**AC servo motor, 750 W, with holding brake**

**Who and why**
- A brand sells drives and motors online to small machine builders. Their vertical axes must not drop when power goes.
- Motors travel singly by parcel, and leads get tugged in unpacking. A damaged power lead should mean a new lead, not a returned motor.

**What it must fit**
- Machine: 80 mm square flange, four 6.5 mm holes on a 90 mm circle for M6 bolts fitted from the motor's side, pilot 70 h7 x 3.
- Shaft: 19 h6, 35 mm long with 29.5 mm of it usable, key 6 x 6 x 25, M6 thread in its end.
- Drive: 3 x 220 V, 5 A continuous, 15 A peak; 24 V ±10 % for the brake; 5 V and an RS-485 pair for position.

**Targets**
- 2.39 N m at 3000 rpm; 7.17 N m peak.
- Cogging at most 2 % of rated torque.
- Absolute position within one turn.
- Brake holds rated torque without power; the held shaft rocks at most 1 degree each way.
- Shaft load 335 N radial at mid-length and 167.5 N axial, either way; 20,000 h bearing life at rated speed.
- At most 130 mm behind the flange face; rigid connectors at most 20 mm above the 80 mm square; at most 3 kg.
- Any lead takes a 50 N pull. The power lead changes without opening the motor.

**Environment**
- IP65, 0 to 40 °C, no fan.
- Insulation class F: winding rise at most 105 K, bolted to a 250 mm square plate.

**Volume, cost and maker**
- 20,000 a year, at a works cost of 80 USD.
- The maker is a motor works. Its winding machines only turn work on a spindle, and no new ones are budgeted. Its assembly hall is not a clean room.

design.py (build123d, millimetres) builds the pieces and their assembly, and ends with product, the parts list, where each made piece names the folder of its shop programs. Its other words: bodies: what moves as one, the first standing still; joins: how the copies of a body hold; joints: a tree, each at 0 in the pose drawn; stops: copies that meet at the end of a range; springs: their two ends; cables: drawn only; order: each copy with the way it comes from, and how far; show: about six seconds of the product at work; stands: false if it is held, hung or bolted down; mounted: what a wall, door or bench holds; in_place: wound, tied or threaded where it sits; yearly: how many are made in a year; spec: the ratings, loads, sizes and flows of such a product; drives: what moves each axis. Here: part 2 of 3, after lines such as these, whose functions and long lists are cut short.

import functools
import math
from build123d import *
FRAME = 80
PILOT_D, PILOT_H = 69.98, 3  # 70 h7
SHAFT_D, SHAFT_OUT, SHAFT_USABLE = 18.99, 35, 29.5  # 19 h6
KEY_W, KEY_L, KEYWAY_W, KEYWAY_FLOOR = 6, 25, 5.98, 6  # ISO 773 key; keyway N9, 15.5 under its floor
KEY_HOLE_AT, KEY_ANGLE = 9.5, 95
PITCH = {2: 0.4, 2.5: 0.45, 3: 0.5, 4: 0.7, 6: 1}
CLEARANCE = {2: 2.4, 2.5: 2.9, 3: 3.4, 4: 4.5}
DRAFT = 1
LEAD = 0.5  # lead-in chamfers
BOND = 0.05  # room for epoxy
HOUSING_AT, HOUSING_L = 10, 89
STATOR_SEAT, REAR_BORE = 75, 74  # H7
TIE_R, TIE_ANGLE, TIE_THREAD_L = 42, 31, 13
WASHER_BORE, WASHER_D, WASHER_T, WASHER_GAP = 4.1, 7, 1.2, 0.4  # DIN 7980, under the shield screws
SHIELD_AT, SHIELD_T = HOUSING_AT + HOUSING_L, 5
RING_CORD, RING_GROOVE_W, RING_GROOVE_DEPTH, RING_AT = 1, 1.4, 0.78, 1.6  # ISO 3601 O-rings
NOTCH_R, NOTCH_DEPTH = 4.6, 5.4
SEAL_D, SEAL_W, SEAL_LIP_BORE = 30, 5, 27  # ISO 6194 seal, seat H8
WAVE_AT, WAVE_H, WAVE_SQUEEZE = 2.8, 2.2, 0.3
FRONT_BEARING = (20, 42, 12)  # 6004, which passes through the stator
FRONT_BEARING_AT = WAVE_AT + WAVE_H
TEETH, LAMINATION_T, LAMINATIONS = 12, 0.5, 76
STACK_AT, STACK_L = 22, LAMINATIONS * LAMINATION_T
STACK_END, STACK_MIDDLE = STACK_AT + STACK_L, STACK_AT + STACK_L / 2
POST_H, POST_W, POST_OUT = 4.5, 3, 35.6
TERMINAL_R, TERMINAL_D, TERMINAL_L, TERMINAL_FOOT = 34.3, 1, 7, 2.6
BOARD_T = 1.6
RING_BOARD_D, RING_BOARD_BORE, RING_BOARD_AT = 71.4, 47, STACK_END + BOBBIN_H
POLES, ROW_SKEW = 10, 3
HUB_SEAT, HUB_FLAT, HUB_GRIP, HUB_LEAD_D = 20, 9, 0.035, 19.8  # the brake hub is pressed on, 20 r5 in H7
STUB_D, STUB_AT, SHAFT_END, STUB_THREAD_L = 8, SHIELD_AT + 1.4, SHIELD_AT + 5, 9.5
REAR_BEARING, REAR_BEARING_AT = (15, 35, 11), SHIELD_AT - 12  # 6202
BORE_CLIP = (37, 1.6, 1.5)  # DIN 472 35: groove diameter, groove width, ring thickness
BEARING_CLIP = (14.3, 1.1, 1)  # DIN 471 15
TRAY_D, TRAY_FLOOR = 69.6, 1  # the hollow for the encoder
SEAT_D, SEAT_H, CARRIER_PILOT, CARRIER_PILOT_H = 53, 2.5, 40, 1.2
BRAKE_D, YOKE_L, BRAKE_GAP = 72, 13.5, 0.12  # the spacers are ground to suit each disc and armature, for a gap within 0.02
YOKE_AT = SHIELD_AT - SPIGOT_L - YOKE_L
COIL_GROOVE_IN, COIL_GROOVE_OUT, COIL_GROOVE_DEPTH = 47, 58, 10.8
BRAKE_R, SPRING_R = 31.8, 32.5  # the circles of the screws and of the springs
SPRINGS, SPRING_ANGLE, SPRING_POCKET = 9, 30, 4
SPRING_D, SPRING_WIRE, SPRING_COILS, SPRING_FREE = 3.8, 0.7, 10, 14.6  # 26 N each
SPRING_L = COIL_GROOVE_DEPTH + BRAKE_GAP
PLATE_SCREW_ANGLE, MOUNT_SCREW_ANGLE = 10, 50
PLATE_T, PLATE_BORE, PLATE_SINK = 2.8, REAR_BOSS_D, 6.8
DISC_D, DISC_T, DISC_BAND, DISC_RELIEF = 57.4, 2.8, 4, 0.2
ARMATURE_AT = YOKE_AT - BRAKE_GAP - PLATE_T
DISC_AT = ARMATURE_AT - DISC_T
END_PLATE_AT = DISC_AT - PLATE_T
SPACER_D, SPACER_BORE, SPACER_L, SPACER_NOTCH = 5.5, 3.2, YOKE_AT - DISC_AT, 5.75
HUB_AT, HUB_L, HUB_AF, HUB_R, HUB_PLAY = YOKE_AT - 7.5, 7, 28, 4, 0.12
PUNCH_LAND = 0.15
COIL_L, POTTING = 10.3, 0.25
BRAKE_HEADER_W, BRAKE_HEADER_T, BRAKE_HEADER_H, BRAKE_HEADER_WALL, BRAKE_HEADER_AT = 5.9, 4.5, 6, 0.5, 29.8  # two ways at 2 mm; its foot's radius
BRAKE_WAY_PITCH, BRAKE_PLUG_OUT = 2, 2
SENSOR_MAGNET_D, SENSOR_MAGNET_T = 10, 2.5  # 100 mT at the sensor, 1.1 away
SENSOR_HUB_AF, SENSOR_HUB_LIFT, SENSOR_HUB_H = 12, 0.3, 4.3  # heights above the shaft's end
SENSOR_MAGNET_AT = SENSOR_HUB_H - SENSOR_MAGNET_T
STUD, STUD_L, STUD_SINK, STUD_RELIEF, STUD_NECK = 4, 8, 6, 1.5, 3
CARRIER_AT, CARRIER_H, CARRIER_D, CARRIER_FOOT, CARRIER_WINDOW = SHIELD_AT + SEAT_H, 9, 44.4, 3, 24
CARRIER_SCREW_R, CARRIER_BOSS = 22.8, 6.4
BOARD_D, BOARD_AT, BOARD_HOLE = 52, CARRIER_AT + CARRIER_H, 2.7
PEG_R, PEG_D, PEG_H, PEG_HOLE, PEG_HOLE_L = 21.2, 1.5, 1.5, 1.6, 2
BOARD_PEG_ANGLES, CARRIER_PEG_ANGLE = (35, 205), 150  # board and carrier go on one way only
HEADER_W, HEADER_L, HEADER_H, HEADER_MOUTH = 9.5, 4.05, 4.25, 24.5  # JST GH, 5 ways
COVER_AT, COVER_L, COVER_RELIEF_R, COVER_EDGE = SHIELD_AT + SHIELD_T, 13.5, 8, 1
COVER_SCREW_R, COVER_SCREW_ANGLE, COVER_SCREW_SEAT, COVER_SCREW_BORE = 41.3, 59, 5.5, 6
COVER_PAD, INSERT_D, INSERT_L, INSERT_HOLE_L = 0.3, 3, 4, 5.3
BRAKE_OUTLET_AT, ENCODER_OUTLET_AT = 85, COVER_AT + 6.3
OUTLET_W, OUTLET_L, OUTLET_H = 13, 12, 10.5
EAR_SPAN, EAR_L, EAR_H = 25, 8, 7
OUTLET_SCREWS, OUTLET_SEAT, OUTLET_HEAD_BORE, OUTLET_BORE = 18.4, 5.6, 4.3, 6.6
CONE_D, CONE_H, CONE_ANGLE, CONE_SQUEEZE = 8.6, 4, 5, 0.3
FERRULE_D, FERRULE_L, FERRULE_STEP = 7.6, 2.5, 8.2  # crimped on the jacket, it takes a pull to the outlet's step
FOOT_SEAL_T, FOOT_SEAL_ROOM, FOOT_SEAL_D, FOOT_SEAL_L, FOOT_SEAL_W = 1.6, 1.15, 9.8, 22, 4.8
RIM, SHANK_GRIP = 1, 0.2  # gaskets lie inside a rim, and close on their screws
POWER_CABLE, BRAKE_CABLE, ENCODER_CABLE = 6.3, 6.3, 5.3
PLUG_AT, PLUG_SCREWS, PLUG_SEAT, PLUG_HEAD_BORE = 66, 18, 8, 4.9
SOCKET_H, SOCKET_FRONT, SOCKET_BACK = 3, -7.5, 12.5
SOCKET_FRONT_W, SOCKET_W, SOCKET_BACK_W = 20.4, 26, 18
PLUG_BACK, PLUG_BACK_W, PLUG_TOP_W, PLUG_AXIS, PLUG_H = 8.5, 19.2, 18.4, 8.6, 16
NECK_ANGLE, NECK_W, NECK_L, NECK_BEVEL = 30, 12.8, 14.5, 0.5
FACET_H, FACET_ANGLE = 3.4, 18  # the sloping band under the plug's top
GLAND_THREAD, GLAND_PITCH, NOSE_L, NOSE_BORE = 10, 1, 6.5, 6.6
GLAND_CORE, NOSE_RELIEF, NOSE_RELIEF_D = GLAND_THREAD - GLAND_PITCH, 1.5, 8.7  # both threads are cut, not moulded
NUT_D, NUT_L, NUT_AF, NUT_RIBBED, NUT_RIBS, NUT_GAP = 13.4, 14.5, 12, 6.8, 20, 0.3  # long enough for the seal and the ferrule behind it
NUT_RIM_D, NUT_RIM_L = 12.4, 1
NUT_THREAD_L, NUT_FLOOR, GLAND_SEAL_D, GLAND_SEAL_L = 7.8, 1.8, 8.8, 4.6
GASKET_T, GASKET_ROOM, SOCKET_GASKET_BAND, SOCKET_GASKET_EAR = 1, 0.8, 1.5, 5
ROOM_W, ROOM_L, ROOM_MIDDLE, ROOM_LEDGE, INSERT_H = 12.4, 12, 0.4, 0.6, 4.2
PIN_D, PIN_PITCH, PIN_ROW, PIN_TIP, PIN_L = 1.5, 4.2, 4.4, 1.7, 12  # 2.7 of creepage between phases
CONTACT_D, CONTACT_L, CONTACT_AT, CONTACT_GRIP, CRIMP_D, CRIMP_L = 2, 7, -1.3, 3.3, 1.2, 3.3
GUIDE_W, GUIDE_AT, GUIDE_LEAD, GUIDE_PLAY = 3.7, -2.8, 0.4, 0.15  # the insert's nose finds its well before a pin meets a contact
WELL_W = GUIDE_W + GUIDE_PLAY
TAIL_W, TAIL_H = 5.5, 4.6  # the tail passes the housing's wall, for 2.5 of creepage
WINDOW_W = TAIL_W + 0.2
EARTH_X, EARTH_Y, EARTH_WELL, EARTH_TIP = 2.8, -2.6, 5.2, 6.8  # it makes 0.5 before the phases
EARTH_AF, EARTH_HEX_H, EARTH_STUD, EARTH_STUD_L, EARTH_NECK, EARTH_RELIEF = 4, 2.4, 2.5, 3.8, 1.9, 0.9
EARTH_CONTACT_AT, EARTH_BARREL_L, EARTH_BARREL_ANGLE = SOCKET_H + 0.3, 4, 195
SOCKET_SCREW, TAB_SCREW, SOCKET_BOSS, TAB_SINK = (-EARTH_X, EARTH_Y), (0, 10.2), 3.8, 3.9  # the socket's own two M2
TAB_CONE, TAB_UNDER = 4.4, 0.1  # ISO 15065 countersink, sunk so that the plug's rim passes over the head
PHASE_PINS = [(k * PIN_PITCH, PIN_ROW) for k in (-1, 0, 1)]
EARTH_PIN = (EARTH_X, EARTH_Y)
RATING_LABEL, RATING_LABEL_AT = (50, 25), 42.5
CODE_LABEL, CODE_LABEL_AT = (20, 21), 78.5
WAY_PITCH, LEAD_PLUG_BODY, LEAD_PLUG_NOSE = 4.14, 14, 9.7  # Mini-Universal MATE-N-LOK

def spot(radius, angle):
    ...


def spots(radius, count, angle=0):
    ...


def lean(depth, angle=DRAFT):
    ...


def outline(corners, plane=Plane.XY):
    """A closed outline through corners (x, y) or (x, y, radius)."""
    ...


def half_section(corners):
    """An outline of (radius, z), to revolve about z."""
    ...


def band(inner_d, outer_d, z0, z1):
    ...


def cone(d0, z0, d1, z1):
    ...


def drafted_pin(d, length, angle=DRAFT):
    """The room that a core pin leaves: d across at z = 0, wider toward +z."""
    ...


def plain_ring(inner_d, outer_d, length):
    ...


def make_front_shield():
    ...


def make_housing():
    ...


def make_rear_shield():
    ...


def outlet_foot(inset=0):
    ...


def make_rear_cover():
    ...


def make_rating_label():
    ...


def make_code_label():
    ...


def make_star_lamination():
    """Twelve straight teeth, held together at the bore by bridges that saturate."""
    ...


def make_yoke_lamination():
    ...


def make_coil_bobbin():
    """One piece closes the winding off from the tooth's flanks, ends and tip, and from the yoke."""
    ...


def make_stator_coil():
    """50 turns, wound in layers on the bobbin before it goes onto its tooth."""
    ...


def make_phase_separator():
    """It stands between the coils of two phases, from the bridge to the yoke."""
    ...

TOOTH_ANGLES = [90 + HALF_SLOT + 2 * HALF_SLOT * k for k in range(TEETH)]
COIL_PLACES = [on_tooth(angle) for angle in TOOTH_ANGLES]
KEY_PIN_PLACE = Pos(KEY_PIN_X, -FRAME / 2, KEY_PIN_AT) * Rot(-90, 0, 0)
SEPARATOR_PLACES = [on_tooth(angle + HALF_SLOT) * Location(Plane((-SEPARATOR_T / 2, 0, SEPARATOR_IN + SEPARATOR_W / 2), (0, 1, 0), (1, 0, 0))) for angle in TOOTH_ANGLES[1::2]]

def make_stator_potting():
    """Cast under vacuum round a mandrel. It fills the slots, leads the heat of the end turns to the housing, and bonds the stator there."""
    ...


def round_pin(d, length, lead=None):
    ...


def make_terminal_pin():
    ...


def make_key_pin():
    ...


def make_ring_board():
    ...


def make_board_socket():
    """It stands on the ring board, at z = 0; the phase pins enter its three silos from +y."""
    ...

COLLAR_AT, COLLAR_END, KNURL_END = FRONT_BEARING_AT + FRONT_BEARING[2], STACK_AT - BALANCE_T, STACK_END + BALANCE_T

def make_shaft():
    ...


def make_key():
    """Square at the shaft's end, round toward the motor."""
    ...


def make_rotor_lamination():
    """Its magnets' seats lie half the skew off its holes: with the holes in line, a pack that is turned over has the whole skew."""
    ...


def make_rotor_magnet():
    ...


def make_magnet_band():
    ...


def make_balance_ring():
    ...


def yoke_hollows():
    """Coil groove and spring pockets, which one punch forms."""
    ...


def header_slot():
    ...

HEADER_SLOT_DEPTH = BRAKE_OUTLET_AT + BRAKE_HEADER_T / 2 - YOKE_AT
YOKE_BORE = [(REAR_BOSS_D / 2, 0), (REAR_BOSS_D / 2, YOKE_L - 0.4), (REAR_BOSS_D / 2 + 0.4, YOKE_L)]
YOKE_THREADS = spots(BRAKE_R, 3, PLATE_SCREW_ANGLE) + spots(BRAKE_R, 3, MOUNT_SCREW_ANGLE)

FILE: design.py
def make_brake_yoke():
    with BuildPart() as yoke:
        revolve(half_section([*YOKE_BORE, (BRAKE_D / 2, YOKE_L), (BRAKE_D / 2, 0)]), Axis.Z)
        extrude(yoke_hollows(), COIL_GROOVE_DEPTH, dir=(0, 0, 1), mode=Mode.SUBTRACT)
        extrude(header_slot(), HEADER_SLOT_DEPTH, dir=(0, 0, 1), mode=Mode.SUBTRACT)
        with Locations(*YOKE_THREADS):
            Hole(3 / 2)
    return yoke.part


def make_brake_coil():
    """Wound on a mandrel, baked solid and taped."""
    return plain_ring(COIL_GROOVE_IN + 2 * POTTING, COIL_GROOVE_OUT - 2 * POTTING, COIL_L)


BRAKE_SHROUD = (BRAKE_HEADER_W - 2 * BRAKE_HEADER_WALL, BRAKE_HEADER_T - 2 * BRAKE_HEADER_WALL)
BRAKE_SHROUD_FLOOR = 1.5


def make_brake_header():
    """It is potted with the coil, whose ends are soldered to it, and lies within the yoke's rim."""
    with BuildPart() as header:
        Box(BRAKE_HEADER_W, BRAKE_HEADER_T, BRAKE_HEADER_H, align=(Align.CENTER, Align.CENTER, Align.MIN))
        with Locations((0, 0, BRAKE_SHROUD_FLOOR)):
            Box(*BRAKE_SHROUD, BRAKE_HEADER_H, align=(Align.CENTER, Align.CENTER, Align.MIN), mode=Mode.SUBTRACT)
    return header.part


def make_brake_header_plug():
    with BuildPart() as plug:
        with BuildSketch(Plane.XY.offset(BRAKE_HEADER_H)):
            Rectangle(*[size + 0.04 for size in BRAKE_SHROUD])
        extrude(amount=BRAKE_SHROUD_FLOOR - BRAKE_HEADER_H)
        with Locations((0, 0, BRAKE_HEADER_H)):
            Box(BRAKE_HEADER_W, BRAKE_SHROUD[1], BRAKE_PLUG_OUT, align=(Align.CENTER, Align.CENTER, Align.MIN))
    return plug.part


def make_brake_spring():
    return plain_ring(SPRING_D - 2 * SPRING_WIRE, SPRING_D, SPRING_L)


def make_brake_armature():
    with BuildPart() as armature:
        with BuildSketch():
            Circle(BRAKE_D / 2)
            Circle(PLATE_BORE / 2, mode=Mode.SUBTRACT)
            with PolarLocations(BRAKE_R + SPACER_NOTCH / 2, 3, PLATE_SCREW_ANGLE):  # the spacers take its torque
                SlotCenterToCenter(SPACER_NOTCH, SPACER_NOTCH, mode=Mode.SUBTRACT)
        extrude(amount=PLATE_T)
    return armature.part


def make_brake_end_plate():
    with BuildPart() as plate:
        revolve(band(PLATE_BORE, BRAKE_D, 0, PLATE_T), Axis.Z)
        with Locations(*[Location((x, y, 0), (180, 0, 0)) for x, y in spots(BRAKE_R, 3, PLATE_SCREW_ANGLE)]):
            CounterSinkHole(CLEARANCE[3] / 2, PLATE_SINK / 2, counter_sink_angle=90)
    return plate.part


def make_brake_spacer():
    return plain_ring(SPACER_BORE, SPACER_D, SPACER_L)


def disc_hole(stock=0):
    with BuildSketch() as hole:
        RectangleRounded(HUB_AF + HUB_PLAY - 2 * stock, HUB_AF + HUB_PLAY - 2 * stock, HUB_R - stock)
    return hole.sketch


def make_friction_disc(stock=0):
    """Only the band at its rim rubs; stock stays on that band and in the square hole."""
    rim, band_in, web = DISC_D / 2, DISC_D / 2 - DISC_BAND, DISC_T - DISC_RELIEF
    front = [(0, DISC_RELIEF), (band_in - DISC_RELIEF, DISC_RELIEF), (band_in + stock, -stock), (rim, -stock)]
    with BuildPart() as disc:
        revolve(half_section([*front, *[(r, DISC_T - z) for r, z in front[::-1]]]), Axis.Z)
        extrude(disc_hole(stock), DISC_T, dir=(0, 0, 1), mode=Mode.SUBTRACT)
        for face, way in ((DISC_RELIEF, 1), (web, -1)):  # lead-ins for the hub
            extrude(Plane.XY.offset(face) * disc_hole(-0.3), 0.3 + stock, dir=(0, 0, way), taper=45, mode=Mode.SUBTRACT)
    return disc.part


def hub_bore(wider=0):
    with BuildSketch() as bore:
        Circle(HUB_SEAT / 2 + wider)
        with Locations((0, HUB_FLAT + wider)):
            Rectangle(HUB_SEAT, 2, align=(Align.CENTER, Align.MIN), mode=Mode.SUBTRACT)
    return bore.sketch


def make_brake_hub(stock=0):
    with BuildPart() as hub:
        with BuildSketch(Plane.XY.offset(LEAD)):
            RectangleRounded(HUB_AF, HUB_AF, HUB_R)
            add(hub_bore(-stock), mode=Mode.SUBTRACT)
        extrude(amount=HUB_L - 2 * LEAD)
        # Each lead-in ends in a land, so that the punch has no feather edge
        with BuildSketch():
            RectangleRounded(HUB_AF - 2 * PUNCH_LAND, HUB_AF - 2 * PUNCH_LAND, HUB_R - PUNCH_LAND)
            add(hub_bore(PUNCH_LAND), mode=Mode.SUBTRACT)
        extrude(amount=HUB_L)
        faces = hub.faces().filter_by(Plane.XY).sort_by(Axis.Z)
        chamfer(faces[0].edges() + faces[-1].edges(), LEAD - 0.05)
    return hub.part


# ---------------------------------------------------------------- Encoder

POCKET_R, STUD_CONE = SENSOR_MAGNET_D / 2 + BOND, (STUD - STUD_SINK) / 2
MAGNET_POCKET = [(POCKET_R + 0.3, SENSOR_HUB_H), (POCKET_R, SENSOR_HUB_H - 0.3), (POCKET_R, SENSOR_MAGNET_AT)]
STUD_CONTOUR = [(STUD / 2 - LEAD, -STUD_L), (STUD / 2, LEAD - STUD_L), (STUD / 2, STUD_CONE), (STUD_SINK / 2 + SENSOR_HUB_LIFT, SENSOR_HUB_LIFT)]
STUD_GROOVE = (STUD_NECK, STUD_CONE - STUD_RELIEF, STUD_CONE)


def make_encoder_hub():
    """Its M4 stud draws its cone into the centre on which the shaft was ground; z = 0 is the shaft's end."""
    with BuildPart() as hub:
        with BuildSketch(Plane.XY.offset(SENSOR_HUB_LIFT)):
            RegularPolygon(SENSOR_HUB_AF / 2, 6, major_radius=False)
        extrude(amount=SENSOR_HUB_H - SENSOR_HUB_LIFT)
        revolve(half_section([(0, -STUD_L), *STUD_CONTOUR, (0, SENSOR_HUB_LIFT)]), Axis.Z)
        revolve(band(STUD_NECK, STUD_SINK, *STUD_GROOVE[1:]), Axis.Z, mode=Mode.SUBTRACT)
        revolve(half_section([(0, SENSOR_HUB_H), *MAGNET_POCKET, (0, SENSOR_MAGNET_AT)]), Axis.Z, mode=Mode.SUBTRACT)
    return hub.part


def make_encoder_magnet():
    with BuildPart() as magnet:
        Cylinder(SENSOR_MAGNET_D / 2, SENSOR_MAGNET_T, align=(Align.CENTER, Align.CENTER, Align.MIN))
        chamfer(magnet.edges().filter_by(GeomType.CIRCLE), 0.2)
    return magnet.part


BOARD_PEGS = [spot(PEG_R, angle) for angle in BOARD_PEG_ANGLES]


def carrier_bore():
    bore = CARRIER_PILOT / 2 + 0.1
    with BuildPart() as room:
        revolve(half_section([(0, 0), (bore + 0.3, 0), (bore, 0.3), (bore, CARRIER_PILOT_H), (bore - 0.1, CARRIER_H), (0, CARRIER_H)]), Axis.Z)
    return room.part


def make_encoder_carrier():
    with BuildPart() as carrier:
        with BuildSketch() as foot:
            Circle(CARRIER_D / 2)
            with PolarLocations(CARRIER_SCREW_R, 2):
                Circle(CARRIER_BOSS / 2)
            fillet([v for v in foot.vertices() if abs(v.Y) > 1], 1)
        extrude(amount=CARRIER_H, taper=0.6)
        add(carrier_bore(), mode=Mode.SUBTRACT)
        with BuildSketch(Plane.XY.offset(CARRIER_FOOT)):  # windows for the plug, and to see the magnet's gap
            Rectangle(CARRIER_WINDOW, 2 * CARRIER_D)
        extrude(amount=CARRIER_H, taper=-3, mode=Mode.SUBTRACT)
        with BuildSketch(Plane.XY.offset(CARRIER_H)):
            with Locations(*BOARD_PEGS):
                Circle(PEG_D / 2)
        extrude(amount=PEG_H, taper=DRAFT)
        with BuildSketch():
            with Locations(spot(PEG_R, CARRIER_PEG_ANGLE)):
                Circle(PEG_D / 2)
        extrude(amount=-PEG_H, taper=DRAFT)
        with BuildSketch(Plane.XY.offset(CARRIER_H)):
            with PolarLocations(CARRIER_SCREW_R, 2):
                Circle(BOARD_HOLE / 2)
        extrude(amount=-CARRIER_H, taper=-0.6, mode=Mode.SUBTRACT)
    return carrier.part


def make_encoder_board():
    """Its parts face the magnet, so it lies turned over on the carrier's pegs."""
    with BuildPart() as board:
        with BuildSketch():
            Circle(BOARD_D / 2)
            with PolarLocations(CARRIER_SCREW_R, 2):
                Circle(BOARD_HOLE / 2, mode=Mode.SUBTRACT)
            with Locations(*[(-x, y) for x, y in BOARD_PEGS]):
                Circle(PEG_HOLE / 2, mode=Mode.SUBTRACT)
        extrude(amount=BOARD_T)
    return board.part


def make_encoder_header():
    """Its mouth lies at y = 0 and faces +y."""
    with BuildPart() as header:
        Box(HEADER_W, HEADER_L, HEADER_H, align=(Align.CENTER, Align.MAX, Align.MIN))
        with Locations((0, 0, 0.6)):
            Box(HEADER_W - 1.9, HEADER_L - 1, HEADER_H - 1.2, align=(Align.CENTER, Align.MAX, Align.MIN), mode=Mode.SUBTRACT)
    return header.part


def make_encoder_header_plug():
    with BuildPart() as plug:
        with Locations((0, 1 - HEADER_L, 0.6)):
            Box(HEADER_W - 1.86, 5.7, HEADER_H - 1.16, align=(Align.CENTER, Align.MIN, Align.MIN))
        with Locations((0, 0.2, HEADER_H - 0.6)):  # the latch, which keys it
            Box(3.5, 2, 1.2, align=(Align.CENTER, Align.MIN, Align.MIN))
    return plug.part


# ---------------------------------------------------------------- Outlets and power connector


def make_cable_outlet():
    with BuildPart() as outlet:
        with BuildSketch():
            RectangleRounded(EAR_SPAN, EAR_L, 2.2)
        extrude(amount=EAR_H, taper=DRAFT)
        fillet(outlet.faces().sort_by(Axis.Z)[-1].edges(), 0.8)
        with BuildSketch():
            RectangleRounded(OUTLET_W, OUTLET_L, 2.2)
        extrude(amount=OUTLET_H, taper=DRAFT)
        fillet(outlet.faces().sort_by(Axis.Z)[-1].edges(), 1.5)
        # The seal's room, which closes it on the cable, and the ferrule's
        extrude(outlet_foot(RIM), FOOT_SEAL_ROOM, mode=Mode.SUBTRACT)
        throat = CONE_D / 2 - lean(CONE_H, CONE_ANGLE)
        way = [(0, FOOT_SEAL_ROOM), (CONE_D / 2, FOOT_SEAL_ROOM), (throat, FOOT_SEAL_ROOM + CONE_H), (FERRULE_D / 2 + 0.1, FERRULE_STEP), (OUTLET_BORE / 2, FERRULE_STEP)]
        revolve(half_section([*way, (OUTLET_BORE / 2 + 0.1, OUTLET_H - LEAD), (OUTLET_BORE / 2 + LEAD, OUTLET_H), (0, OUTLET_H)]), Axis.Z, mode=Mode.SUBTRACT)
        with Locations((0, 0, OUTLET_SEAT)):
            with GridLocations(OUTLET_SCREWS, 0, 2, 1):
                add(drafted_pin(OUTLET_HEAD_BORE, EAR_H - OUTLET_SEAT), mode=Mode.SUBTRACT)
                add(drafted_pin(CLEARANCE[2] - 0.2, OUTLET_SEAT), rotation=(180, 0, 0), mode=Mode.SUBTRACT)
    return outlet.part


def outlet_seal(cable):
    """Gasket and cable seal in one, drawn unsqueezed"""
    with BuildPart() as seal:
        with BuildSketch():
            Circle(FOOT_SEAL_D / 2)
            SlotOverall(FOOT_SEAL_L, FOOT_SEAL_W)
        extrude(amount=FOOT_SEAL_T)
        root = CONE_D + 2 * CONE_SQUEEZE
        revolve(cone(root, FOOT_SEAL_ROOM, root - 2 * lean(CONE_H, CONE_ANGLE), FOOT_SEAL_ROOM + CONE_H), Axis.Z)
        Hole(cable / 2)
        with GridLocations(OUTLET_SCREWS, 0, 2, 1):
            Hole((2 - SHANK_GRIP) / 2)
    return seal.part


def make_brake_cable_seal():
    return outlet_seal(BRAKE_CABLE)


def make_encoder_cable_seal():
    return outlet_seal(ENCODER_CABLE)


def make_brake_ferrule():
    return plain_ring(BRAKE_CABLE, FERRULE_D, FERRULE_L)


def make_encoder_ferrule():
    return plain_ring(ENCODER_CABLE, FERRULE_D, FERRULE_L)


def connector_plan(back, back_w, inset=0):
    """The six-sided plan of socket and plug, widest at the screws."""
    right = [(SOCKET_FRONT_W / 2, SOCKET_FRONT, 2), (SOCKET_W / 2, 0, 1.8), (back_w / 2, back, 1.6)]
    with BuildSketch() as plan:
        add(outline([*right, *[(-x, y, r) for x, y, r in right[::-1]]]))
        if inset:
            offset(amount=-inset)
    return plan.sketch


def pin_row(width):
    """An oblong round the three phase pins."""
    with BuildSketch() as row:
        with Locations((0, PIN_ROW)):
            SlotCenterToCenter(2 * PIN_PITCH, width)
    return row.sketch


def round_the_pins(row_w, front_w, front):
    """The phase pins' oblong, and before it the field of the earth pin and the socket's screw."""
    with BuildSketch() as plan:
        add(pin_row(row_w))
        with Locations((0, front)):
            RectangleRounded(front_w, PIN_ROW + 1.5 - front, 1.5, align=(Align.CENTER, Align.MIN))
    return plan.sketch


WELL_MOUTH, FIELD_W, FIELD_FRONT, GASKET_BAND, GASKET_PLAY = WELL_W + 2 * LEAD, 11.4, -5.4, 1, 0.15


def plug_gasket_plan(wider):
    return round_the_pins(WELL_MOUTH + 2 * wider, FIELD_W + 2 * wider, FIELD_FRONT - wider)


def make_power_socket():
    floor = SOCKET_H - GASKET_ROOM
    with BuildPart() as socket:
        extrude(connector_plan(SOCKET_BACK, SOCKET_BACK_W), SOCKET_H, taper=DRAFT)
        # Rooms for both gaskets, the tail that locates it in the housing, the well for the plug's nose, and the holes
        extrude(connector_plan(SOCKET_BACK, SOCKET_BACK_W, RIM), GASKET_ROOM, mode=Mode.SUBTRACT)
        extrude(Plane.XY.offset(SOCKET_H) * plug_gasket_plan(GASKET_BAND + GASKET_PLAY), -GASKET_ROOM, mode=Mode.SUBTRACT)
        with BuildSketch():
            with Locations(SOCKET_SCREW, TAB_SCREW):
                Circle(SOCKET_BOSS / 2)
        extrude(amount=GASKET_ROOM)
        extrude(Plane.XY.offset(GASKET_ROOM) * pin_row(TAIL_W + 0.1), -GASKET_ROOM - TAIL_H, taper=0.6)
        extrude(Plane.XY.offset(GUIDE_AT - 0.1) * pin_row(WELL_W - 0.1), floor - GUIDE_AT + 0.1, taper=-0.6, mode=Mode.SUBTRACT)
        extrude(Plane.XY.offset(floor) * pin_row(WELL_MOUTH), -2 * LEAD, taper=45, mode=Mode.SUBTRACT)
        with Locations(*PHASE_PINS):
            Hole(PIN_D / 2 + BOND / 2)
        with Locations(EARTH_PIN):
            Hole(EARTH_WELL / 2)
        with Locations(SOCKET_SCREW):
            Hole(2.2 / 2)
        with Locations((*TAB_SCREW, SOCKET_H - TAB_UNDER - (TAB_CONE - TAB_SINK) / 2)):
            CounterSinkHole(2.2 / 2, TAB_SINK / 2, counter_sink_angle=90)
        with GridLocations(PLUG_SCREWS, 0, 2, 1):
            Hole(CLEARANCE[2.5] / 2)
    return socket.part


def socket_gasket_plan(wider):
    return round_the_pins(WINDOW_W + GASKET_PLAY + 2 * wider, FIELD_W + 2 * wider, FIELD_FRONT + GASKET_PLAY - wider)


def make_socket_gasket():  # a band with an ear for each plug screw, and room to bulge inside the socket's rim
    with BuildPart() as gasket:
        with BuildSketch():
            add(socket_gasket_plan(SOCKET_GASKET_BAND))
            SlotCenterToCenter(PLUG_SCREWS, SOCKET_GASKET_EAR)
            add(connector_plan(SOCKET_BACK, SOCKET_BACK_W, RIM + GASKET_PLAY), mode=Mode.INTERSECT)
            add(socket_gasket_plan(0), mode=Mode.SUBTRACT)
            with Locations((0, TAB_SCREW[1] + SOCKET_BOSS / 2)):
                SlotCenterToCenter(SOCKET_BOSS, SOCKET_BOSS + GASKET_PLAY, rotation=90, mode=Mode.SUBTRACT)
            with GridLocations(PLUG_SCREWS, 0, 2, 1):
                Circle((2.5 - SHANK_GRIP) / 2, mode=Mode.SUBTRACT)
        extrude(amount=GASKET_T)
    return gasket.part


def make_plug_gasket():  # it lies under the bonded seam of shell and insert, and bulges inward
    with BuildPart() as gasket:
        with BuildSketch():
            add(plug_gasket_plan(GASKET_BAND))
            add(plug_gasket_plan(0), mode=Mode.SUBTRACT)
        extrude(amount=GASKET_T)
    return gasket.part


def make_phase_pin():
    return round_pin(PIN_D, PIN_L)


EARTH_STUD_CONTOUR = [(EARTH_STUD / 2 - 0.3, -EARTH_STUD_L), (EARTH_STUD / 2, 0.3 - EARTH_STUD_L), (EARTH_STUD / 2, 0)]
EARTH_PIN_CONTOUR = [(PIN_D / 2 - 0.3, EARTH_TIP), (PIN_D / 2, EARTH_TIP - 0.3), (PIN_D / 2, EARTH_HEX_H)]


def make_earth_pin():
    """Its own stud draws its hexagon onto the housing's bare metal, so no joint of the earth path bears the socket"""
    with BuildPart() as pin:
        with BuildSketch():
            RegularPolygon(EARTH_AF / 2, 6, major_radius=False)
        extrude(amount=EARTH_HEX_H)
        revolve(half_section([(0, -EARTH_STUD_L), *EARTH_STUD_CONTOUR, *EARTH_PIN_CONTOUR[::-1], (0, EARTH_TIP)]), Axis.Z)
        revolve(band(EARTH_NECK, EARTH_AF, -EARTH_RELIEF, 0), Axis.Z, mode=Mode.SUBTRACT)
    return pin.part


# The neck's z runs out along the cable, its y is up
NECK = Plane(origin=(0, 0, PLUG_AXIS), x_dir=(*spot(1, -NECK_ANGLE), 0), z_dir=(*spot(1, -90 - NECK_ANGLE), 0))
ROOM_TOP = PLUG_H - 2


def plug_room():
    """The insert's seat, and above its ledge the room for the cores"""
    with BuildPart() as room:
        for narrower, top in ((0, SOCKET_H + INSERT_H), (2 * ROOM_LEDGE, ROOM_TOP)):
            with BuildSketch(Plane.XY.offset(SOCKET_H)):
                with Locations((0, ROOM_MIDDLE)):
                    RectangleRounded(ROOM_W - narrower, ROOM_L - narrower, 1.4)
            extrude(amount=top - SOCKET_H, taper=DRAFT)
    return room.part


def plug_shell_moulding():
    half_w, half_h = NECK_W / 2, PLUG_H - PLUG_AXIS
    shoulder = half_w - lean(half_h - FACET_H)
    facet = [(shoulder, half_h - FACET_H), (shoulder - lean(FACET_H, FACET_ANGLE), half_h, 0.5)]
    side = [(half_w - NECK_BEVEL, -half_h), (half_w - lean(half_h), NECK_BEVEL - half_h), (half_w, 0), *facet]
    with BuildPart() as shell:
        extrude(Plane.XY.offset(PLUG_AXIS) * connector_plan(PLUG_BACK, PLUG_BACK_W), SOCKET_H - PLUG_AXIS, taper=DRAFT)
        with BuildSketch(Plane.XY.offset(PLUG_AXIS)):
            with Locations((0, (PLUG_BACK + SOCKET_FRONT) / 2)):
                RectangleRounded(PLUG_TOP_W, PLUG_BACK - SOCKET_FRONT - 0.4, 2.6)
        extrude(amount=half_h - FACET_H, taper=DRAFT)
        extrude(shell.faces().sort_by(Axis.Z)[-1], FACET_H, taper=FACET_ANGLE)
        fillet(shell.faces().sort_by(Axis.Z)[-1].edges(), 0.6)
        extrude(outline([*side, *[(-x, y, *r) for x, y, *r in side[::-1]]], NECK), NECK_L)
        extrude(Plane.XY.offset(SOCKET_H) * connector_plan(SOCKET_BACK, SOCKET_BACK_W, -0.3), -SOCKET_H, mode=Mode.SUBTRACT)
        with BuildSketch(NECK.offset(NECK_L)):  # M10 x 1 for the gland nut
            Circle(GLAND_THREAD / 2)
        extrude(amount=NOSE_L)
        # Screw recesses, open to the sides
        with BuildSketch(Plane.XY.offset(PLUG_AXIS)):
            with GridLocations(PLUG_SCREWS + PLUG_HEAD_BORE, 0, 2, 1):
                SlotCenterToCenter(PLUG_HEAD_BORE, PLUG_HEAD_BORE + 0.2)
        extrude(amount=half_h, taper=-DRAFT, mode=Mode.SUBTRACT)
        with Locations((0, 0, PLUG_SEAT)):
            with GridLocations(PLUG_SCREWS, 0, 2, 1):
                add(drafted_pin(PLUG_HEAD_BORE, PLUG_AXIS - PLUG_SEAT), mode=Mode.SUBTRACT)
                add(drafted_pin(CLEARANCE[2.5] - 0.2, PLUG_SEAT), rotation=(180, 0, 0), mode=Mode.SUBTRACT)
        # The inside, the cable's way and the coring
        add(plug_room(), mode=Mode.SUBTRACT)
        with Locations(NECK.offset(2).location):
            add(drafted_pin(NOSE_BORE, NECK_L + NOSE_L, 0.6), mode=Mode.SUBTRACT)
        with BuildSketch(Plane.XY.offset(SOCKET_H)):
            with Locations((9.1, 4.2), (-9.1, 4.2), (8.8, -4.2)):
                Circle(1.1)
        extrude(amount=INSERT_H, taper=DRAFT, mode=Mode.SUBTRACT)
    return shell.part


def make_plug_shell():
    with BuildPart() as shell:
        add(plug_shell_moulding())
        with BuildSketch(NECK.offset(NECK_L)):
            Circle(GLAND_THREAD / 2 + 0.5)
            Circle(NOSE_RELIEF_D / 2, mode=Mode.SUBTRACT)
        extrude(amount=NOSE_RELIEF, mode=Mode.SUBTRACT)
    return shell.part


def make_plug_insert():
    """Each phase contact lies sunk at both ends in a silo of its own; z is the connector's"""
    with BuildPart() as insert:
        with BuildSketch(Plane.XY.offset(SOCKET_H)):
            with Locations((0, ROOM_MIDDLE)):
                RectangleRounded(ROOM_W - 2 * BOND, ROOM_L - 2 * BOND, 1.4)
        extrude(amount=INSERT_H, taper=DRAFT)
        extrude(Plane.XY.offset(SOCKET_H) * pin_row(GUIDE_W + 0.1), GUIDE_AT - SOCKET_H, taper=0.6)
        chamfer(insert.faces().sort_by(Axis.Z)[0].edges(), GUIDE_LEAD)
        for pins, mouth, seat in ((PHASE_PINS, GUIDE_AT, CONTACT_AT), ([EARTH_PIN], SOCKET_H, SOCKET_H)):
            with BuildSketch(Plane.XY.offset(seat)):
                with Locations(*pins):
                    Circle((CONTACT_D + BOND) / 2)
            extrude(amount=PLUG_H, taper=-0.6, mode=Mode.SUBTRACT)
            with Locations(*[Location((x, y, mouth), (180, 0, 0)) for x, y in pins]):
                CounterSinkHole(PIN_D / 2 + 0.1, PIN_D / 2 + 0.4)
        with BuildSketch(Plane.XY.offset(SOCKET_H)):  # room for the head of the socket's screw
            with Locations(SOCKET_SCREW):
                Circle(OUTLET_HEAD_BORE / 2)
        extrude(amount=INSERT_H - 1.6, taper=DRAFT, mode=Mode.SUBTRACT)
    return insert.part


def contact_socket(grip):
    return [(0, grip), (PIN_D / 2, grip), (PIN_D / 2, 0.3), (PIN_D / 2 + 0.15, 0), (CONTACT_D / 2, 0)]


def make_plug_contact():
    crimp = [(CONTACT_D / 2, CONTACT_L), (CRIMP_D / 2, CONTACT_L), (CRIMP_D / 2, CONTACT_L - CRIMP_L), (0, CONTACT_L - CRIMP_L)]
    with BuildPart() as contact:
        revolve(half_section([*contact_socket(CONTACT_GRIP), *crimp]), Axis.Z)
    return contact.part


EARTH_BARREL_Z = SOCKET_H + INSERT_H + CONTACT_D / 2 - EARTH_CONTACT_AT


def make_earth_contact():
    """Its crimp barrel lies along +x, on the insert"""
    top = EARTH_BARREL_Z + CONTACT_D / 2 + 0.2
    with BuildPart() as contact:
        revolve(half_section([*contact_socket(EARTH_TIP - EARTH_CONTACT_AT + 0.3), (CONTACT_D / 2, top), (0, top)]), Axis.Z)
        with BuildSketch(Plane.YZ):
            with Locations((0, EARTH_BARREL_Z)):
                Circle(CONTACT_D / 2 - BOND)
        extrude(amount=EARTH_BARREL_L)
        with Locations(Location((EARTH_BARREL_L, 0, EARTH_BARREL_Z), (0, 90, 0))):
            Hole(CRIMP_D / 2, CRIMP_L)
    return contact.part


def gland_nut_moulding():
    r, floor = NUT_D / 2, NUT_L - NUT_FLOOR
    chamber = floor - FERRULE_L
    with BuildPart() as nut:
        with BuildSketch(Plane.XY.offset(NUT_RIBBED)):
            RegularPolygon(NUT_AF / 2, 6, major_radius=False, rotation=30)
        extrude(amount=NUT_L - NUT_RIBBED, taper=DRAFT)
        revolve(half_section([(0, 0), (r - 0.1, 0), (r, NUT_RIBBED), (r - 0.1, NUT_L - 0.8), (r - 1, NUT_L), (0, NUT_L)]), Axis.Z, mode=Mode.INTERSECT)
        revolve(cone(NUT_D - 0.2, 0, NUT_D, NUT_RIBBED), Axis.Z)
        with BuildSketch(Plane.XY.offset(NUT_RIBBED - 0.8)):
            with PolarLocations(r + 0.15, NUT_RIBS):
                Circle(0.55)
        extrude(amount=0.8 - NUT_RIBBED, taper=-DRAFT, mode=Mode.SUBTRACT)
        revolve(band(NUT_RIM_D, 2 * NUT_D, 0, NUT_RIM_L), Axis.Z, mode=Mode.SUBTRACT)
        # The thread's core hole, the chamber that closes the seal on the cable, and the ferrule's room
        ferrule_room = [(FERRULE_D / 2 + 0.15, chamber), (FERRULE_D / 2 + 0.1, floor)]
        inside = [(GLAND_CORE / 2, 0), (GLAND_SEAL_D / 2, chamber), *ferrule_room, (OUTLET_BORE / 2, floor)]
        revolve(half_section([(0, 0), *inside, (OUTLET_BORE / 2 + 0.8, NUT_L), (0, NUT_L)]), Axis.Z, mode=Mode.SUBTRACT)
    return nut.part


def make_gland_nut():
    with BuildPart() as nut:
        add(gland_nut_moulding())
        with BuildSketch():
            Circle(GLAND_THREAD / 2)  # M10 x 1
        extrude(amount=NUT_THREAD_L, mode=Mode.SUBTRACT)
    return nut.part


def make_gland_seal():  # drawn unsqueezed
    return plain_ring(POWER_CABLE, GLAND_SEAL_D, GLAND_SEAL_L)


def make_power_ferrule():  # it takes a pull to the gland nut's floor
    return plain_ring(POWER_CABLE, FERRULE_D, FERRULE_L)


def lead_plug_side(ways):
    return ways * WAY_PITCH + 1.5


def lead_plug(across, high):
    """A latching plug that lies on z = 0, with its lead's entry at x = 0"""
    wide, tall = lead_plug_side(across), lead_plug_side(high)
    with BuildPart() as plug:
        Box(LEAD_PLUG_BODY, wide, tall, align=(Align.MIN, Align.CENTER, Align.MIN))
        with BuildSketch(Plane.YZ.offset(LEAD_PLUG_BODY)):
            with Locations((0, tall / 2)):
                with GridLocations(WAY_PITCH, WAY_PITCH, across, high):
                    RectangleRounded(3.3, 3.3, 0.6)
                    Circle(1.1, mode=Mode.SUBTRACT)
        extrude(amount=LEAD_PLUG_NOSE)
        latch = [(9, 0), (11, 0), (11, 1.8), (19, 1.8), (19, 0.9), (21, 2.2), (21, 3), (3, 3), (3, 1.8), (9, 1.8)]
        extrude(outline([(x, tall + z) for x, z in latch], Plane.XZ), 1.6, both=True)
    return plug.part


def make_power_lead_plug():
    return lead_plug(2, 2)


def make_brake_lead_plug():
    return lead_plug(1, 2)


def make_encoder_lead_plug():
    return lead_plug(3, 3)


# ---------------------------------------------------------------- Standard parts

SCREW_HEADS = {  # head diameter, head height, key
    ("ISO4762", 2.5): (4.5, 2.5, 2), ("ISO4762", 3): (5.5, 3, 2.5), ("ISO4762", 4): (7, 4, 3),
    ("ISO7045", 2): (4, 1.6, 2.2), ("ISO7045", 2.5): (5, 2.1, 2.6), ("ISO7046", 2): (3.8, 1.2, 1.9), ("ISO10642", 3): (6.72, 1.86, 2),
}


@functools.cache
def make_screw(standard, d, length):
    head_d, head_h, key = SCREW_HEADS[standard, d]
    r, tip = head_d / 2, 0.12 * d
    head = {
        "ISO4762": [(d / 2, 0), (r, 0), (r, 0.9 * head_h), (r - 0.1 * head_h, head_h), (0, head_h)],
        "ISO7045": [(d / 2, 0), (r, 0), (r, head_h, head_h / 2), (0, head_h)],
        "ISO7046": [(d / 2, -head_h), (r, r - d / 2 - head_h), (r, 0), (0, 0)],
    }.get(standard, [(d / 2, -head_h), (r, 0), (0, 0)])
    with BuildPart() as screw:
        revolve(half_section([(0, -length), (d / 2 - tip, -length), (d / 2, tip - length), *head]), Axis.Z)
        with BuildSketch(Plane.XY.offset(head[-1][1])):
            if standard in ("ISO7045", "ISO7046"):
                Rectangle(key, key / 4)
                Rectangle(key / 4, key)
            else:
                RegularPolygon(key / 2, 6, major_radius=False)
        extrude(amount=-0.55 * head_h, mode=Mode.SUBTRACT)
    return screw.part

def make_spring_washer():
    """Drawn pressed flat."""
    with BuildPart() as washer:
        with BuildSketch():
            Circle(WASHER_D / 2)
            Circle(WASHER_BORE / 2, mode=Mode.SUBTRACT)
            Rectangle(WASHER_GAP, WASHER_D, align=(Align.CENTER, Align.MIN), mode=Mode.SUBTRACT)
        extrude(amount=WASHER_T)
    return washer.part


def bearing_split(bore, outside):
    return bore + 0.32 * (outside - bore)


def ball_track(bore, outside, width, play=0):
    with BuildPart() as track:
        with Locations((0, 0, width / 2)):
            Torus(bearing_split(bore, outside) / 2 + width / 6, width / 4 + play)
    return track.part


def make_inner_ring(bore, outside, width):
    with BuildPart() as ring:
        revolve(band(bore, bearing_split(bore, outside), 0, width), Axis.Z)
        add(ball_track(bore, outside, width, 0.03), mode=Mode.SUBTRACT)
    return ring.part


def make_outer_ring(bore, outside, width):
    with BuildPart() as ring:
        revolve(band(bearing_split(bore, outside) + 0.5, outside, 0, width), Axis.Z)
        chamfer(ring.edges().filter_by(GeomType.CIRCLE).group_by(SortBy.RADIUS)[-1], 0.3)
        add(ball_track(bore, outside, width))
    return ring.part


def make_shaft_seal():
    """Its grease groove faces out, at z = 0."""
    r, big = FRONT_BEARING[0] / 2, SEAL_D / 2
    outer = [(big - 1.6, 3.6, 0.4), (big - 1.6, 0, 0.3), (big, 0, 0.3), (big, SEAL_W - 0.5), (big - 0.3, SEAL_W)]
    lip = [(r + 1.4, SEAL_W), (r + 1.1, 2.6), (r, 1.1), (r + 0.7, 0.2, 0.3), (r + 2.2, 0.2, 0.5), (r + 2.2, 3.6, 0.4)]
    with BuildPart() as seal:
        revolve(half_section([*outer, *lip]), Axis.Z)
    return seal.part


def make_o_ring(bore):
    with BuildPart() as ring:
        Torus((bore + RING_CORD) / 2, RING_CORD / 2)
    return ring.part


def make_wave_washer(inner_d=35, outer_d=41.6, thick=0.5):
    """3.3 high when free; drawn only a little into the outer ring that it preloads"""
    wave, turns = (WAVE_H + WAVE_SQUEEZE - thick) / 2, range(0, 360, 10)
    rims = [Edge.make_spline([(*spot(d / 2, a), wave + spot(wave, 3 * a)[0]) for a in turns], periodic=True) for d in (inner_d, outer_d)]
    with BuildPart() as washer:
        extrude(Face.make_surface_from_curves(*rims), amount=thick, dir=(0, 0, 1))
    return washer.part


def make_bearing_circlip(lug=3.6, back=2.2, hole=1.7, lug_w=3.4, gap=3.3):
    inner, across = BEARING_CLIP[0] / 2, (gap + lug_w) / 2
    with BuildPart() as ring:
        with BuildSketch() as flat:
            with Locations((0, 0.2 * back)):
                Circle(inner + 0.8 * back)
            with Locations((-across, -0.6 * inner), (across, -0.6 * inner)):
                Rectangle(lug_w, inner + lug, align=(Align.CENTER, Align.MAX))
            Circle(inner + lug, mode=Mode.INTERSECT)
            Circle(inner, mode=Mode.SUBTRACT)
            Rectangle(gap, inner + 2 * lug, align=(Align.CENTER, Align.MAX), mode=Mode.SUBTRACT)
            fillet(flat.vertices(), 0.15 * back)
            down = math.sqrt((inner + lug - hole) ** 2 - across**2)
            with Locations((-across, -down), (across, -down)):
                Circle(hole / 2, mode=Mode.SUBTRACT)
        extrude(amount=BEARING_CLIP[2])
    return ring.part


def make_bore_circlip(lug=5.4, back=3.4, hole=2.5, gap=6.8):
    outer = BORE_CLIP[0] / 2
    reach, across = outer - lug + hole, gap / 2 + hole
    turn = math.asin(across / reach)
    with BuildPart() as ring:
        with BuildSketch() as flat:
            Circle(outer + back)
            with Locations((0, -0.2 * back)):
                Circle(outer - 0.8 * back, mode=Mode.SUBTRACT)
            with Locations(Rot(0, 0, math.degrees(turn))):
                with Locations((-gap / 4, -outer)):
                    Rectangle(2 * hole + gap / 2, 2 * lug)
            mirror(about=Plane.YZ)
            Circle(outer, mode=Mode.INTERSECT)
            Rectangle(gap, 2 * outer, align=(Align.CENTER, Align.MAX), mode=Mode.SUBTRACT)
            fillet(flat.vertices(), 0.2 * back)
            with Locations(*[(side * across, -reach * math.cos(turn)) for side in (-1, 1)]):
                Circle(hole / 2, mode=Mode.SUBTRACT)
        extrude(amount=BORE_CLIP[2])
    return ring.part


def make_cover_insert():
    with BuildPart() as insert:
        revolve(band(2, INSERT_D, -INSERT_L, 0), Axis.Z)
    return insert.part


# ---------------------------------------------------------------- Places

MOTOR = Plane(origin=(0, 0, FRAME / 2), x_dir=(-1, 0, 0), z_dir=(0, 1, 0)).location
ROTOR = MOTOR * Rot(0, 0, KEY_ANGLE)
OVER = Rot(0, 180, 0)  # turns a piece to face the front
PLUG = Pos(0, PLUG_AT, FRAME)
GLAND = PLUG * NECK.location
EARTH_CONTACT = PLUG * Pos(*EARTH_PIN, EARTH_CONTACT_AT) * Rot(0, 0, EARTH_BARREL_ANGLE)
BRAKE_OUTLET, ENCODER_OUTLET = Pos(0, BRAKE_OUTLET_AT, FRAME), Pos(0, ENCODER_OUTLET_AT, FRAME + COVER_PAD)
ENCODER = MOTOR * Pos(0, 0, BOARD_AT + BOARD_T) * OVER
HEADER = ENCODER * Pos(0, HEADER_MOUTH, BOARD_T)
LABELS = Plane(origin=(FRAME / 2, 0, FRAME / 2), x_dir=(0, 1, 0), z_dir=(1, 0, 0)).location
LEAD_ENDS = {"power": (-35, 140), "brake": (-35, 154), "encoder": (-35, 170)}  # behind the motor
BRAKE_HEADER = Pos(0, BRAKE_OUTLET_AT, FRAME / 2 + BRAKE_HEADER_AT)
MAGNET_SEATS = [(z, k * 360 / POLES + way * ROW_SKEW / 2) for z, way in ((STACK_AT, 1), (STACK_MIDDLE, -1)) for k in range(POLES)]


def station(depth, turn=0, on=MOTOR):
    return on * Pos(0, 0, depth) * Rot(0, 0, turn)


def circle_of(radius, count, angle, depth):
    return [MOTOR * Pos(x, y, depth) for x, y in spots(radius, count, angle)]


def pair(place, span, z):
    return [place * Pos(side * span / 2, 0, z) for side in (-1, 1)]


def each(places, piece):
    return [place * piece for place in places]


if __name__ == "__main__":
    stack = [STACK_AT + k * LAMINATION_T for k in range(LAMINATIONS)]
    packs = [station(z, on=ROTOR) if z < STACK_MIDDLE else station(z + LAMINATION_T, on=ROTOR) * Rot(180, 0, 0) for z in stack]
    tie_seats = [p * OVER for p in circle_of(TIE_R, 4, TIE_ANGLE, NOTCH_DEPTH)] + circle_of(TIE_R, 4, TIE_ANGLE, COVER_AT)
    tie_screw, outlet_screw = make_screw("ISO4762", 4, 16), make_screw("ISO7045", 2, 10)
    assembly = Compound(children=[
        station(HOUSING_AT) * make_housing(),  # Housing-1
        MOTOR * make_front_shield(),  # Front shield-1
        station(SHIELD_AT) * make_rear_shield(),  # Rear shield-1
        station(COVER_AT) * make_rear_cover(),  # Rear cover-1
        *each(tie_seats, make_spring_washer()),  # Spring washer
        *each([seat * Pos(0, 0, WASHER_T) for seat in tie_seats], tie_screw),  # Shield screw
        *each(circle_of(COVER_SCREW_R, 4, COVER_SCREW_ANGLE, COVER_AT + COVER_SCREW_SEAT), make_screw("ISO4762", 3, 10)),  # Cover screw
        station(HOUSING_AT + RING_AT) * make_o_ring(STATOR_SEAT - 2 * RING_CORD),  # Front O-ring-1
        *each([station(SHIELD_AT - RING_AT), station(COVER_AT + RING_AT)], make_o_ring(REAR_BORE - 2 * RING_CORD)),  # Rear O-ring
        station(-PILOT_H) * make_shaft_seal(),  # Shaft seal-1
        station(WAVE_AT) * make_wave_washer(),  # Wave washer-1
        station(FRONT_BEARING_AT) * make_outer_ring(*FRONT_BEARING),  # Front bearing outer ring-1
        station(FRONT_BEARING_AT) * make_inner_ring(*FRONT_BEARING),  # Front bearing inner ring-1
        station(REAR_BEARING_AT) * make_outer_ring(*REAR_BEARING),  # Rear bearing outer ring-1
        station(REAR_BEARING_AT) * make_inner_ring(*REAR_BEARING),  # Rear bearing inner ring-1
        station(REAR_BEARING_AT - BORE_CLIP[1]) * make_bore_circlip(),  # Bore circlip-1
        MOTOR * KEY_PIN_PLACE * make_key_pin(),  # Key pin-1
        *each([station(z) for z in stack], make_star_lamination()),  # Star lamination
        *each([station(z) for z in stack], make_yoke_lamination()),  # Yoke lamination
        *each([MOTOR * place for place in COIL_PLACES], make_coil_bobbin()),  # Coil bobbin
        *each([MOTOR * place for place in COIL_PLACES], make_stator_coil()),  # Stator coil
        *each([MOTOR * place for place in SEPARATOR_PLACES], make_phase_separator()),  # Phase separator
        MOTOR * make_stator_potting(),  # Stator potting-1
        *each(circle_of(TERMINAL_R, TEETH, TOOTH_ANGLES[0], STACK_END + TERMINAL_FOOT), make_terminal_pin()),  # Terminal pin
        station(RING_BOARD_AT) * make_ring_board(),  # Ring board-1
        station(RING_BOARD_AT + BOARD_T) * make_board_socket(),  # Board socket-1
        ROTOR * make_shaft(),  # Shaft-1
        ROTOR * Pos(0, KEYWAY_FLOOR + KEY_W, -SHAFT_OUT) * Rot(90, 0, 0) * make_key(),  # Key-1
        *each(packs, make_rotor_lamination()),  # Rotor lamination
        *each([station(z, angle, ROTOR) for z, angle in MAGNET_SEATS], make_rotor_magnet()),  # Rotor magnet
        station(STACK_AT, on=ROTOR) * make_magnet_band(),  # Magnet band-1
        *each([station(COLLAR_END, on=ROTOR), station(STACK_END, on=ROTOR)], make_balance_ring()),  # Balance ring
        station(HUB_AT, on=ROTOR) * make_brake_hub(),  # Brake hub-1
        station(REAR_BEARING_AT + REAR_BEARING[2], on=ROTOR) * make_bearing_circlip(),  # Bearing circlip-1
        station(YOKE_AT) * make_brake_yoke(),  # Brake yoke-1
        station(YOKE_AT + COIL_GROOVE_DEPTH - COIL_L) * make_brake_coil(),  # Brake coil-1
        BRAKE_HEADER * make_brake_header(),  # Brake header-1
        BRAKE_HEADER * make_brake_header_plug(),  # Brake header plug-1
        *each(circle_of(SPRING_R, SPRINGS, SPRING_ANGLE, YOKE_AT - BRAKE_GAP), make_brake_spring()),  # Brake spring
        station(ARMATURE_AT) * make_brake_armature(),  # Brake armature-1
        station(DISC_AT, on=ROTOR) * make_friction_disc(),  # Friction disc-1
        station(END_PLATE_AT) * make_brake_end_plate(),  # Brake end plate-1
        *each(circle_of(BRAKE_R, 3, PLATE_SCREW_ANGLE, DISC_AT), make_brake_spacer()),  # Brake spacer
        *each([p * OVER for p in circle_of(BRAKE_R, 3, PLATE_SCREW_ANGLE, END_PLATE_AT + 0.04)], make_screw("ISO10642", 3, 16)),  # End plate screw
        *each(circle_of(BRAKE_R, 3, MOUNT_SCREW_ANGLE, SHIELD_AT + TRAY_FLOOR), make_screw("ISO4762", 3, 10)),  # Brake screw
        station(SHAFT_END, on=ROTOR) * make_encoder_hub(),  # Encoder hub-1
        station(SHAFT_END + SENSOR_MAGNET_AT, on=ROTOR) * make_encoder_magnet(),  # Encoder magnet-1
        station(CARRIER_AT) * make_encoder_carrier(),  # Encoder carrier-1
        ENCODER * make_encoder_board(),  # Encoder board-1
        HEADER * make_encoder_header(),  # Encoder header-1
        HEADER * make_encoder_header_plug(),  # Encoder header plug-1
        *each(circle_of(CARRIER_SCREW_R, 2, 0, BOARD_AT + BOARD_T), make_screw("ISO7045", 2.5, 16)),  # Encoder screw
        *each(pair(ENCODER_OUTLET, OUTLET_SCREWS, 0), make_cover_insert()),  # Cover insert
        *each([BRAKE_OUTLET, ENCODER_OUTLET], make_cable_outlet()),  # Cable outlet
        BRAKE_OUTLET * make_brake_cable_seal(),  # Brake cable seal-1
        ENCODER_OUTLET * make_encoder_cable_seal(),  # Encoder cable seal-1
        BRAKE_OUTLET * Pos(0, 0, FERRULE_STEP - FERRULE_L) * make_brake_ferrule(),  # Brake ferrule-1
        ENCODER_OUTLET * Pos(0, 0, FERRULE_STEP - FERRULE_L) * make_encoder_ferrule(),  # Encoder ferrule-1
        *each(pair(BRAKE_OUTLET, OUTLET_SCREWS, OUTLET_SEAT) + pair(ENCODER_OUTLET, OUTLET_SCREWS, OUTLET_SEAT), outlet_screw),  # Outlet screw
        PLUG * make_socket_gasket(),  # Socket gasket-1
        PLUG * make_power_socket(),  # Power socket-1
        *each([PLUG * Pos(x, y, PIN_TIP - PIN_L) for x, y in PHASE_PINS], make_phase_pin()),  # Phase pin
        PLUG * Pos(*EARTH_PIN) * make_earth_pin(),  # Earth pin-1
        PLUG * Pos(*SOCKET_SCREW, SOCKET_H - GASKET_ROOM) * make_screw("ISO7045", 2, 6),  # Socket screw-1
        PLUG * Pos(*TAB_SCREW, SOCKET_H - TAB_UNDER) * make_screw("ISO7046", 2, 6),  # Tab screw-1
        PLUG * Pos(0, 0, SOCKET_H - GASKET_ROOM) * make_plug_gasket(),  # Plug gasket-1
        PLUG * make_plug_shell(),  # Plug shell-1
        PLUG * make_plug_insert(),  # Plug insert-1
        *each([PLUG * Pos(x, y, CONTACT_AT) for x, y in PHASE_PINS], make_plug_contact()),  # Plug contact
        EARTH_CONTACT * make_earth_contact(),  # Earth contact-1
        GLAND * Pos(0, 0, NECK_L + NOSE_L - 0.3) * make_gland_seal(),  # Gland seal-1
        GLAND * Pos(0, 0, NECK_L + NUT_GAP + NUT_L - NUT_FLOOR - FERRULE_L) * make_power_ferrule(),  # Power ferrule-1
        GLAND * Pos(0, 0, NECK_L + NUT_GAP) * make_gland_nut(),  # Gland nut-1
        *each(pair(PLUG, PLUG_SCREWS, PLUG_SEAT), make_screw("ISO4762", 2.5, 12)),  # Plug screw
        Pos(*LEAD_ENDS["power"]) * make_power_lead_plug(),  # Power lead plug-1
        Pos(*LEAD_ENDS["brake"]) * make_brake_lead_plug(),  # Brake lead plug-1
        Pos(*LEAD_ENDS["encoder"]) * make_encoder_lead_plug(),  # Encoder lead plug-1
        LABELS * Pos(RATING_LABEL_AT, 0) * make_rating_label(),  # Rating label-1
        LABELS * Pos(CODE_LABEL_AT, 0) * make_code_label(),  # Code label-1
    ])


# ---------------------------------------------------------------- Product

FRONT, REAR, UP, DOWN = [0, -1, 0], [0, 1, 0], [0, 0, 1], [0, 0, -1]


def copies(name, count, first=1):
    return [f"{name}-{k}" for k in range(first, first + count)]


def point(place, *xyz):
    return list((place * Pos(*xyz)).position)


def heading(place, *xyz):
    return list(Vector(point(place, *xyz)) - place.position)


def made(folder, material, finish, **more):
    return {"folder": folder, "material": material, "finish": finish, **more}


def bought(name, material, finish, grams, **more):
    return {"bought": name, "material": material, "finish": finish, "grams": grams, **more}


def thread(male, d, start, end, pitch=None):
    return {"male": male, "d": d, "pitch": pitch or PITCH[d], "from": list(start), "to": list(end)}


def put(names, way, travel):
    return {"put": names if isinstance(names, list) else [names], "from": way, "travel": travel}


def one_by_one(names, way, travel):
    return [put(name, way, travel) for name in names]


def cable(d, finish, points, start=None, end=None):
    """A smooth run through points, which leaves and arrives along the given headings."""
    p = [Vector(*q) for q in points]
    legs = [(b - a).normalized() for a, b in zip(p, p[1:])]
    ways = [Vector(*start) if start else legs[0], *[a + b for a, b in zip(legs, legs[1:])], Vector(*end) if end else legs[-1]]
    return {"d": d, "finish": finish, "through": [["frame", list(q), list(w.normalized())] for q, w in zip(p, ways)]}


def lead_end(name, ways):
    return (*LEAD_ENDS[name], lead_plug_side(ways) / 2)


def pack(name, sheets, way):
    """Sheets that their die stacks, each onto the one before."""
    return {"group": name, "steps": [{"put": sheets[:1]}, *one_by_one(sheets[1:], way, 2)]}


STARS, YOKES, CORES = (copies(f"{name} lamination", LAMINATIONS) for name in ("Star", "Yoke", "Rotor"))
FRONT_PACK, REAR_PACK = CORES[: LAMINATIONS // 2], CORES[: LAMINATIONS // 2 - 1 : -1]
BOBBINS, COILS, TERMINALS = copies("Coil bobbin", TEETH), copies("Stator coil", TEETH), copies("Terminal pin", TEETH)
MAGNETS, SEPARATORS = copies("Rotor magnet", 2 * POLES), copies("Phase separator", TEETH // 2)
OUT_OF_GLAND, CORES_PART, CORE_OD, CORE_OFFSET = heading(GLAND, 0, 0, 1), 14, 1.7, 1.25
outward = lambda angle, on=MOTOR: heading(on, *spot(1, angle), 0)
WIRE_WRAP = STACK_END + POST_H + 0.5
JACKET_END, LOOP_R = 2.5, 30.5
SERVICE_LOOP = [point(MOTOR, *spot(LOOP_R, a), ENCODER_OUTLET_AT) for a in range(75, -240, -30)] + [point(MOTOR, *spot(LOOP_R + 1, 110), BOARD_AT - HEADER_H / 2)]
# Each phase core rises from its crimp, bends over under the plug's roof at three diameters' radius, and ends in the cable at (across, up)
PHASE_CORES = [
    ("black XLPE", [(-4.1, 3.2, 9), (-3.9, 0, 10.9), (-4.6, -5.9, 10.2)], (-CORE_OFFSET, 0)),
    ("white XLPE", [(-0.2, 3.3, 8.9), (-0.9, 0.3, 10.9), (-3, -7.1, 10.6)], (0, CORE_OFFSET)),
    ("red XLPE", [(3.5, 3.2, 9.5), (1.9, 0.2, 11.3), (-1.8, -7, 9.2)], (CORE_OFFSET, 0)),
]

product = {
    "name": "AC servo motor 750 W, 80 mm flange, with brake",
    "yearly": 20000,
    "pieces": {
        "Housing": made("housing", "aluminium 6063-T6", "anodised aluminium"),
        "Front shield": made("front_shield", "aluminium A380", "aluminium"),
        "Rear shield": made("rear_shield", "aluminium A380", "aluminium"),
        "Rear cover": made("rear_cover", "PA6-GF30 V0", "black plastic"),
        "Shield screw": {"bought": "ISO4762 M4x16", "finish": "nickel"},
        "Spring washer": bought("spring lock washer DIN 7980 4, 4.1 x 7 x 1.2, captive on its screw", "spring steel", "nickel", 0.2),
        "Cover screw": {"bought": "ISO4762 M3x10"},
        "Front O-ring": {"bought": "ORING 73x1", "material": "rubber FKM"},
        "Rear O-ring": {"bought": "ORING 72x1", "material": "rubber FKM"},
        "Shaft seal": bought("rotary shaft seal 20 x 30 x 5, type A, FKM", "rubber FKM", "#6b3529 rubber", 4),
        "Wave washer": bought("wave spring washer for bearing 6004, 41.6 x 35 x 0.5, 3 waves, 70 N at 2.2", "spring steel", "bright steel", 1.6, flexible=True),
        # Both bearings are ordered as 2Z C3, filled with polyurea grease for 160 C
        "Front bearing outer ring": {"bought": "BEARING 6004"},
        "Front bearing inner ring": {"bought": "BEARING 6004"},
        "Rear bearing outer ring": {"bought": "BEARING 6202"},
        "Rear bearing inner ring": {"bought": "BEARING 6202"},
        "Bore circlip": bought("bore circlip DIN 472 35 x 1.5, groove 37 x 1.6", "spring steel", "blackened spring steel", 3.3),
        "Bearing circlip": bought("shaft circlip DIN 471 15 x 1, groove 14.3 x 1.1", "spring steel", "blackened spring steel", 0.7),
        "Key pin": {"bought": "ISO2338 3x5"},
        "Star lamination": made("star_lamination", "electrical steel M400-50A", "grey steel"),
        "Yoke lamination": made("yoke_lamination", "electrical steel M400-50A", "grey steel"),
        "Coil bobbin": made("coil_bobbin", "PPS-GF40", "#e6e0cc plastic"),
        # The maker winds all coils itself, and buys only their wire
        "Stator coil": bought("enamelled copper winding wire 0.69 mm, grade 2, class H, 50 turns", "copper", "copper", 18),
        "Phase separator": made("phase_separator", "PPSU", "#efe9d2 plastic"),
        "Stator potting": bought("filled epoxy potting resin, class F, 1 W/(m K)", "epoxy", "#2f3a45 plastic", 36),
        "Terminal pin": bought("terminal pin 1 x 7, tinned brass", "brass C260", "tin", 0.05),
        "Ring board": made("ring_board", "FR4", "green"),
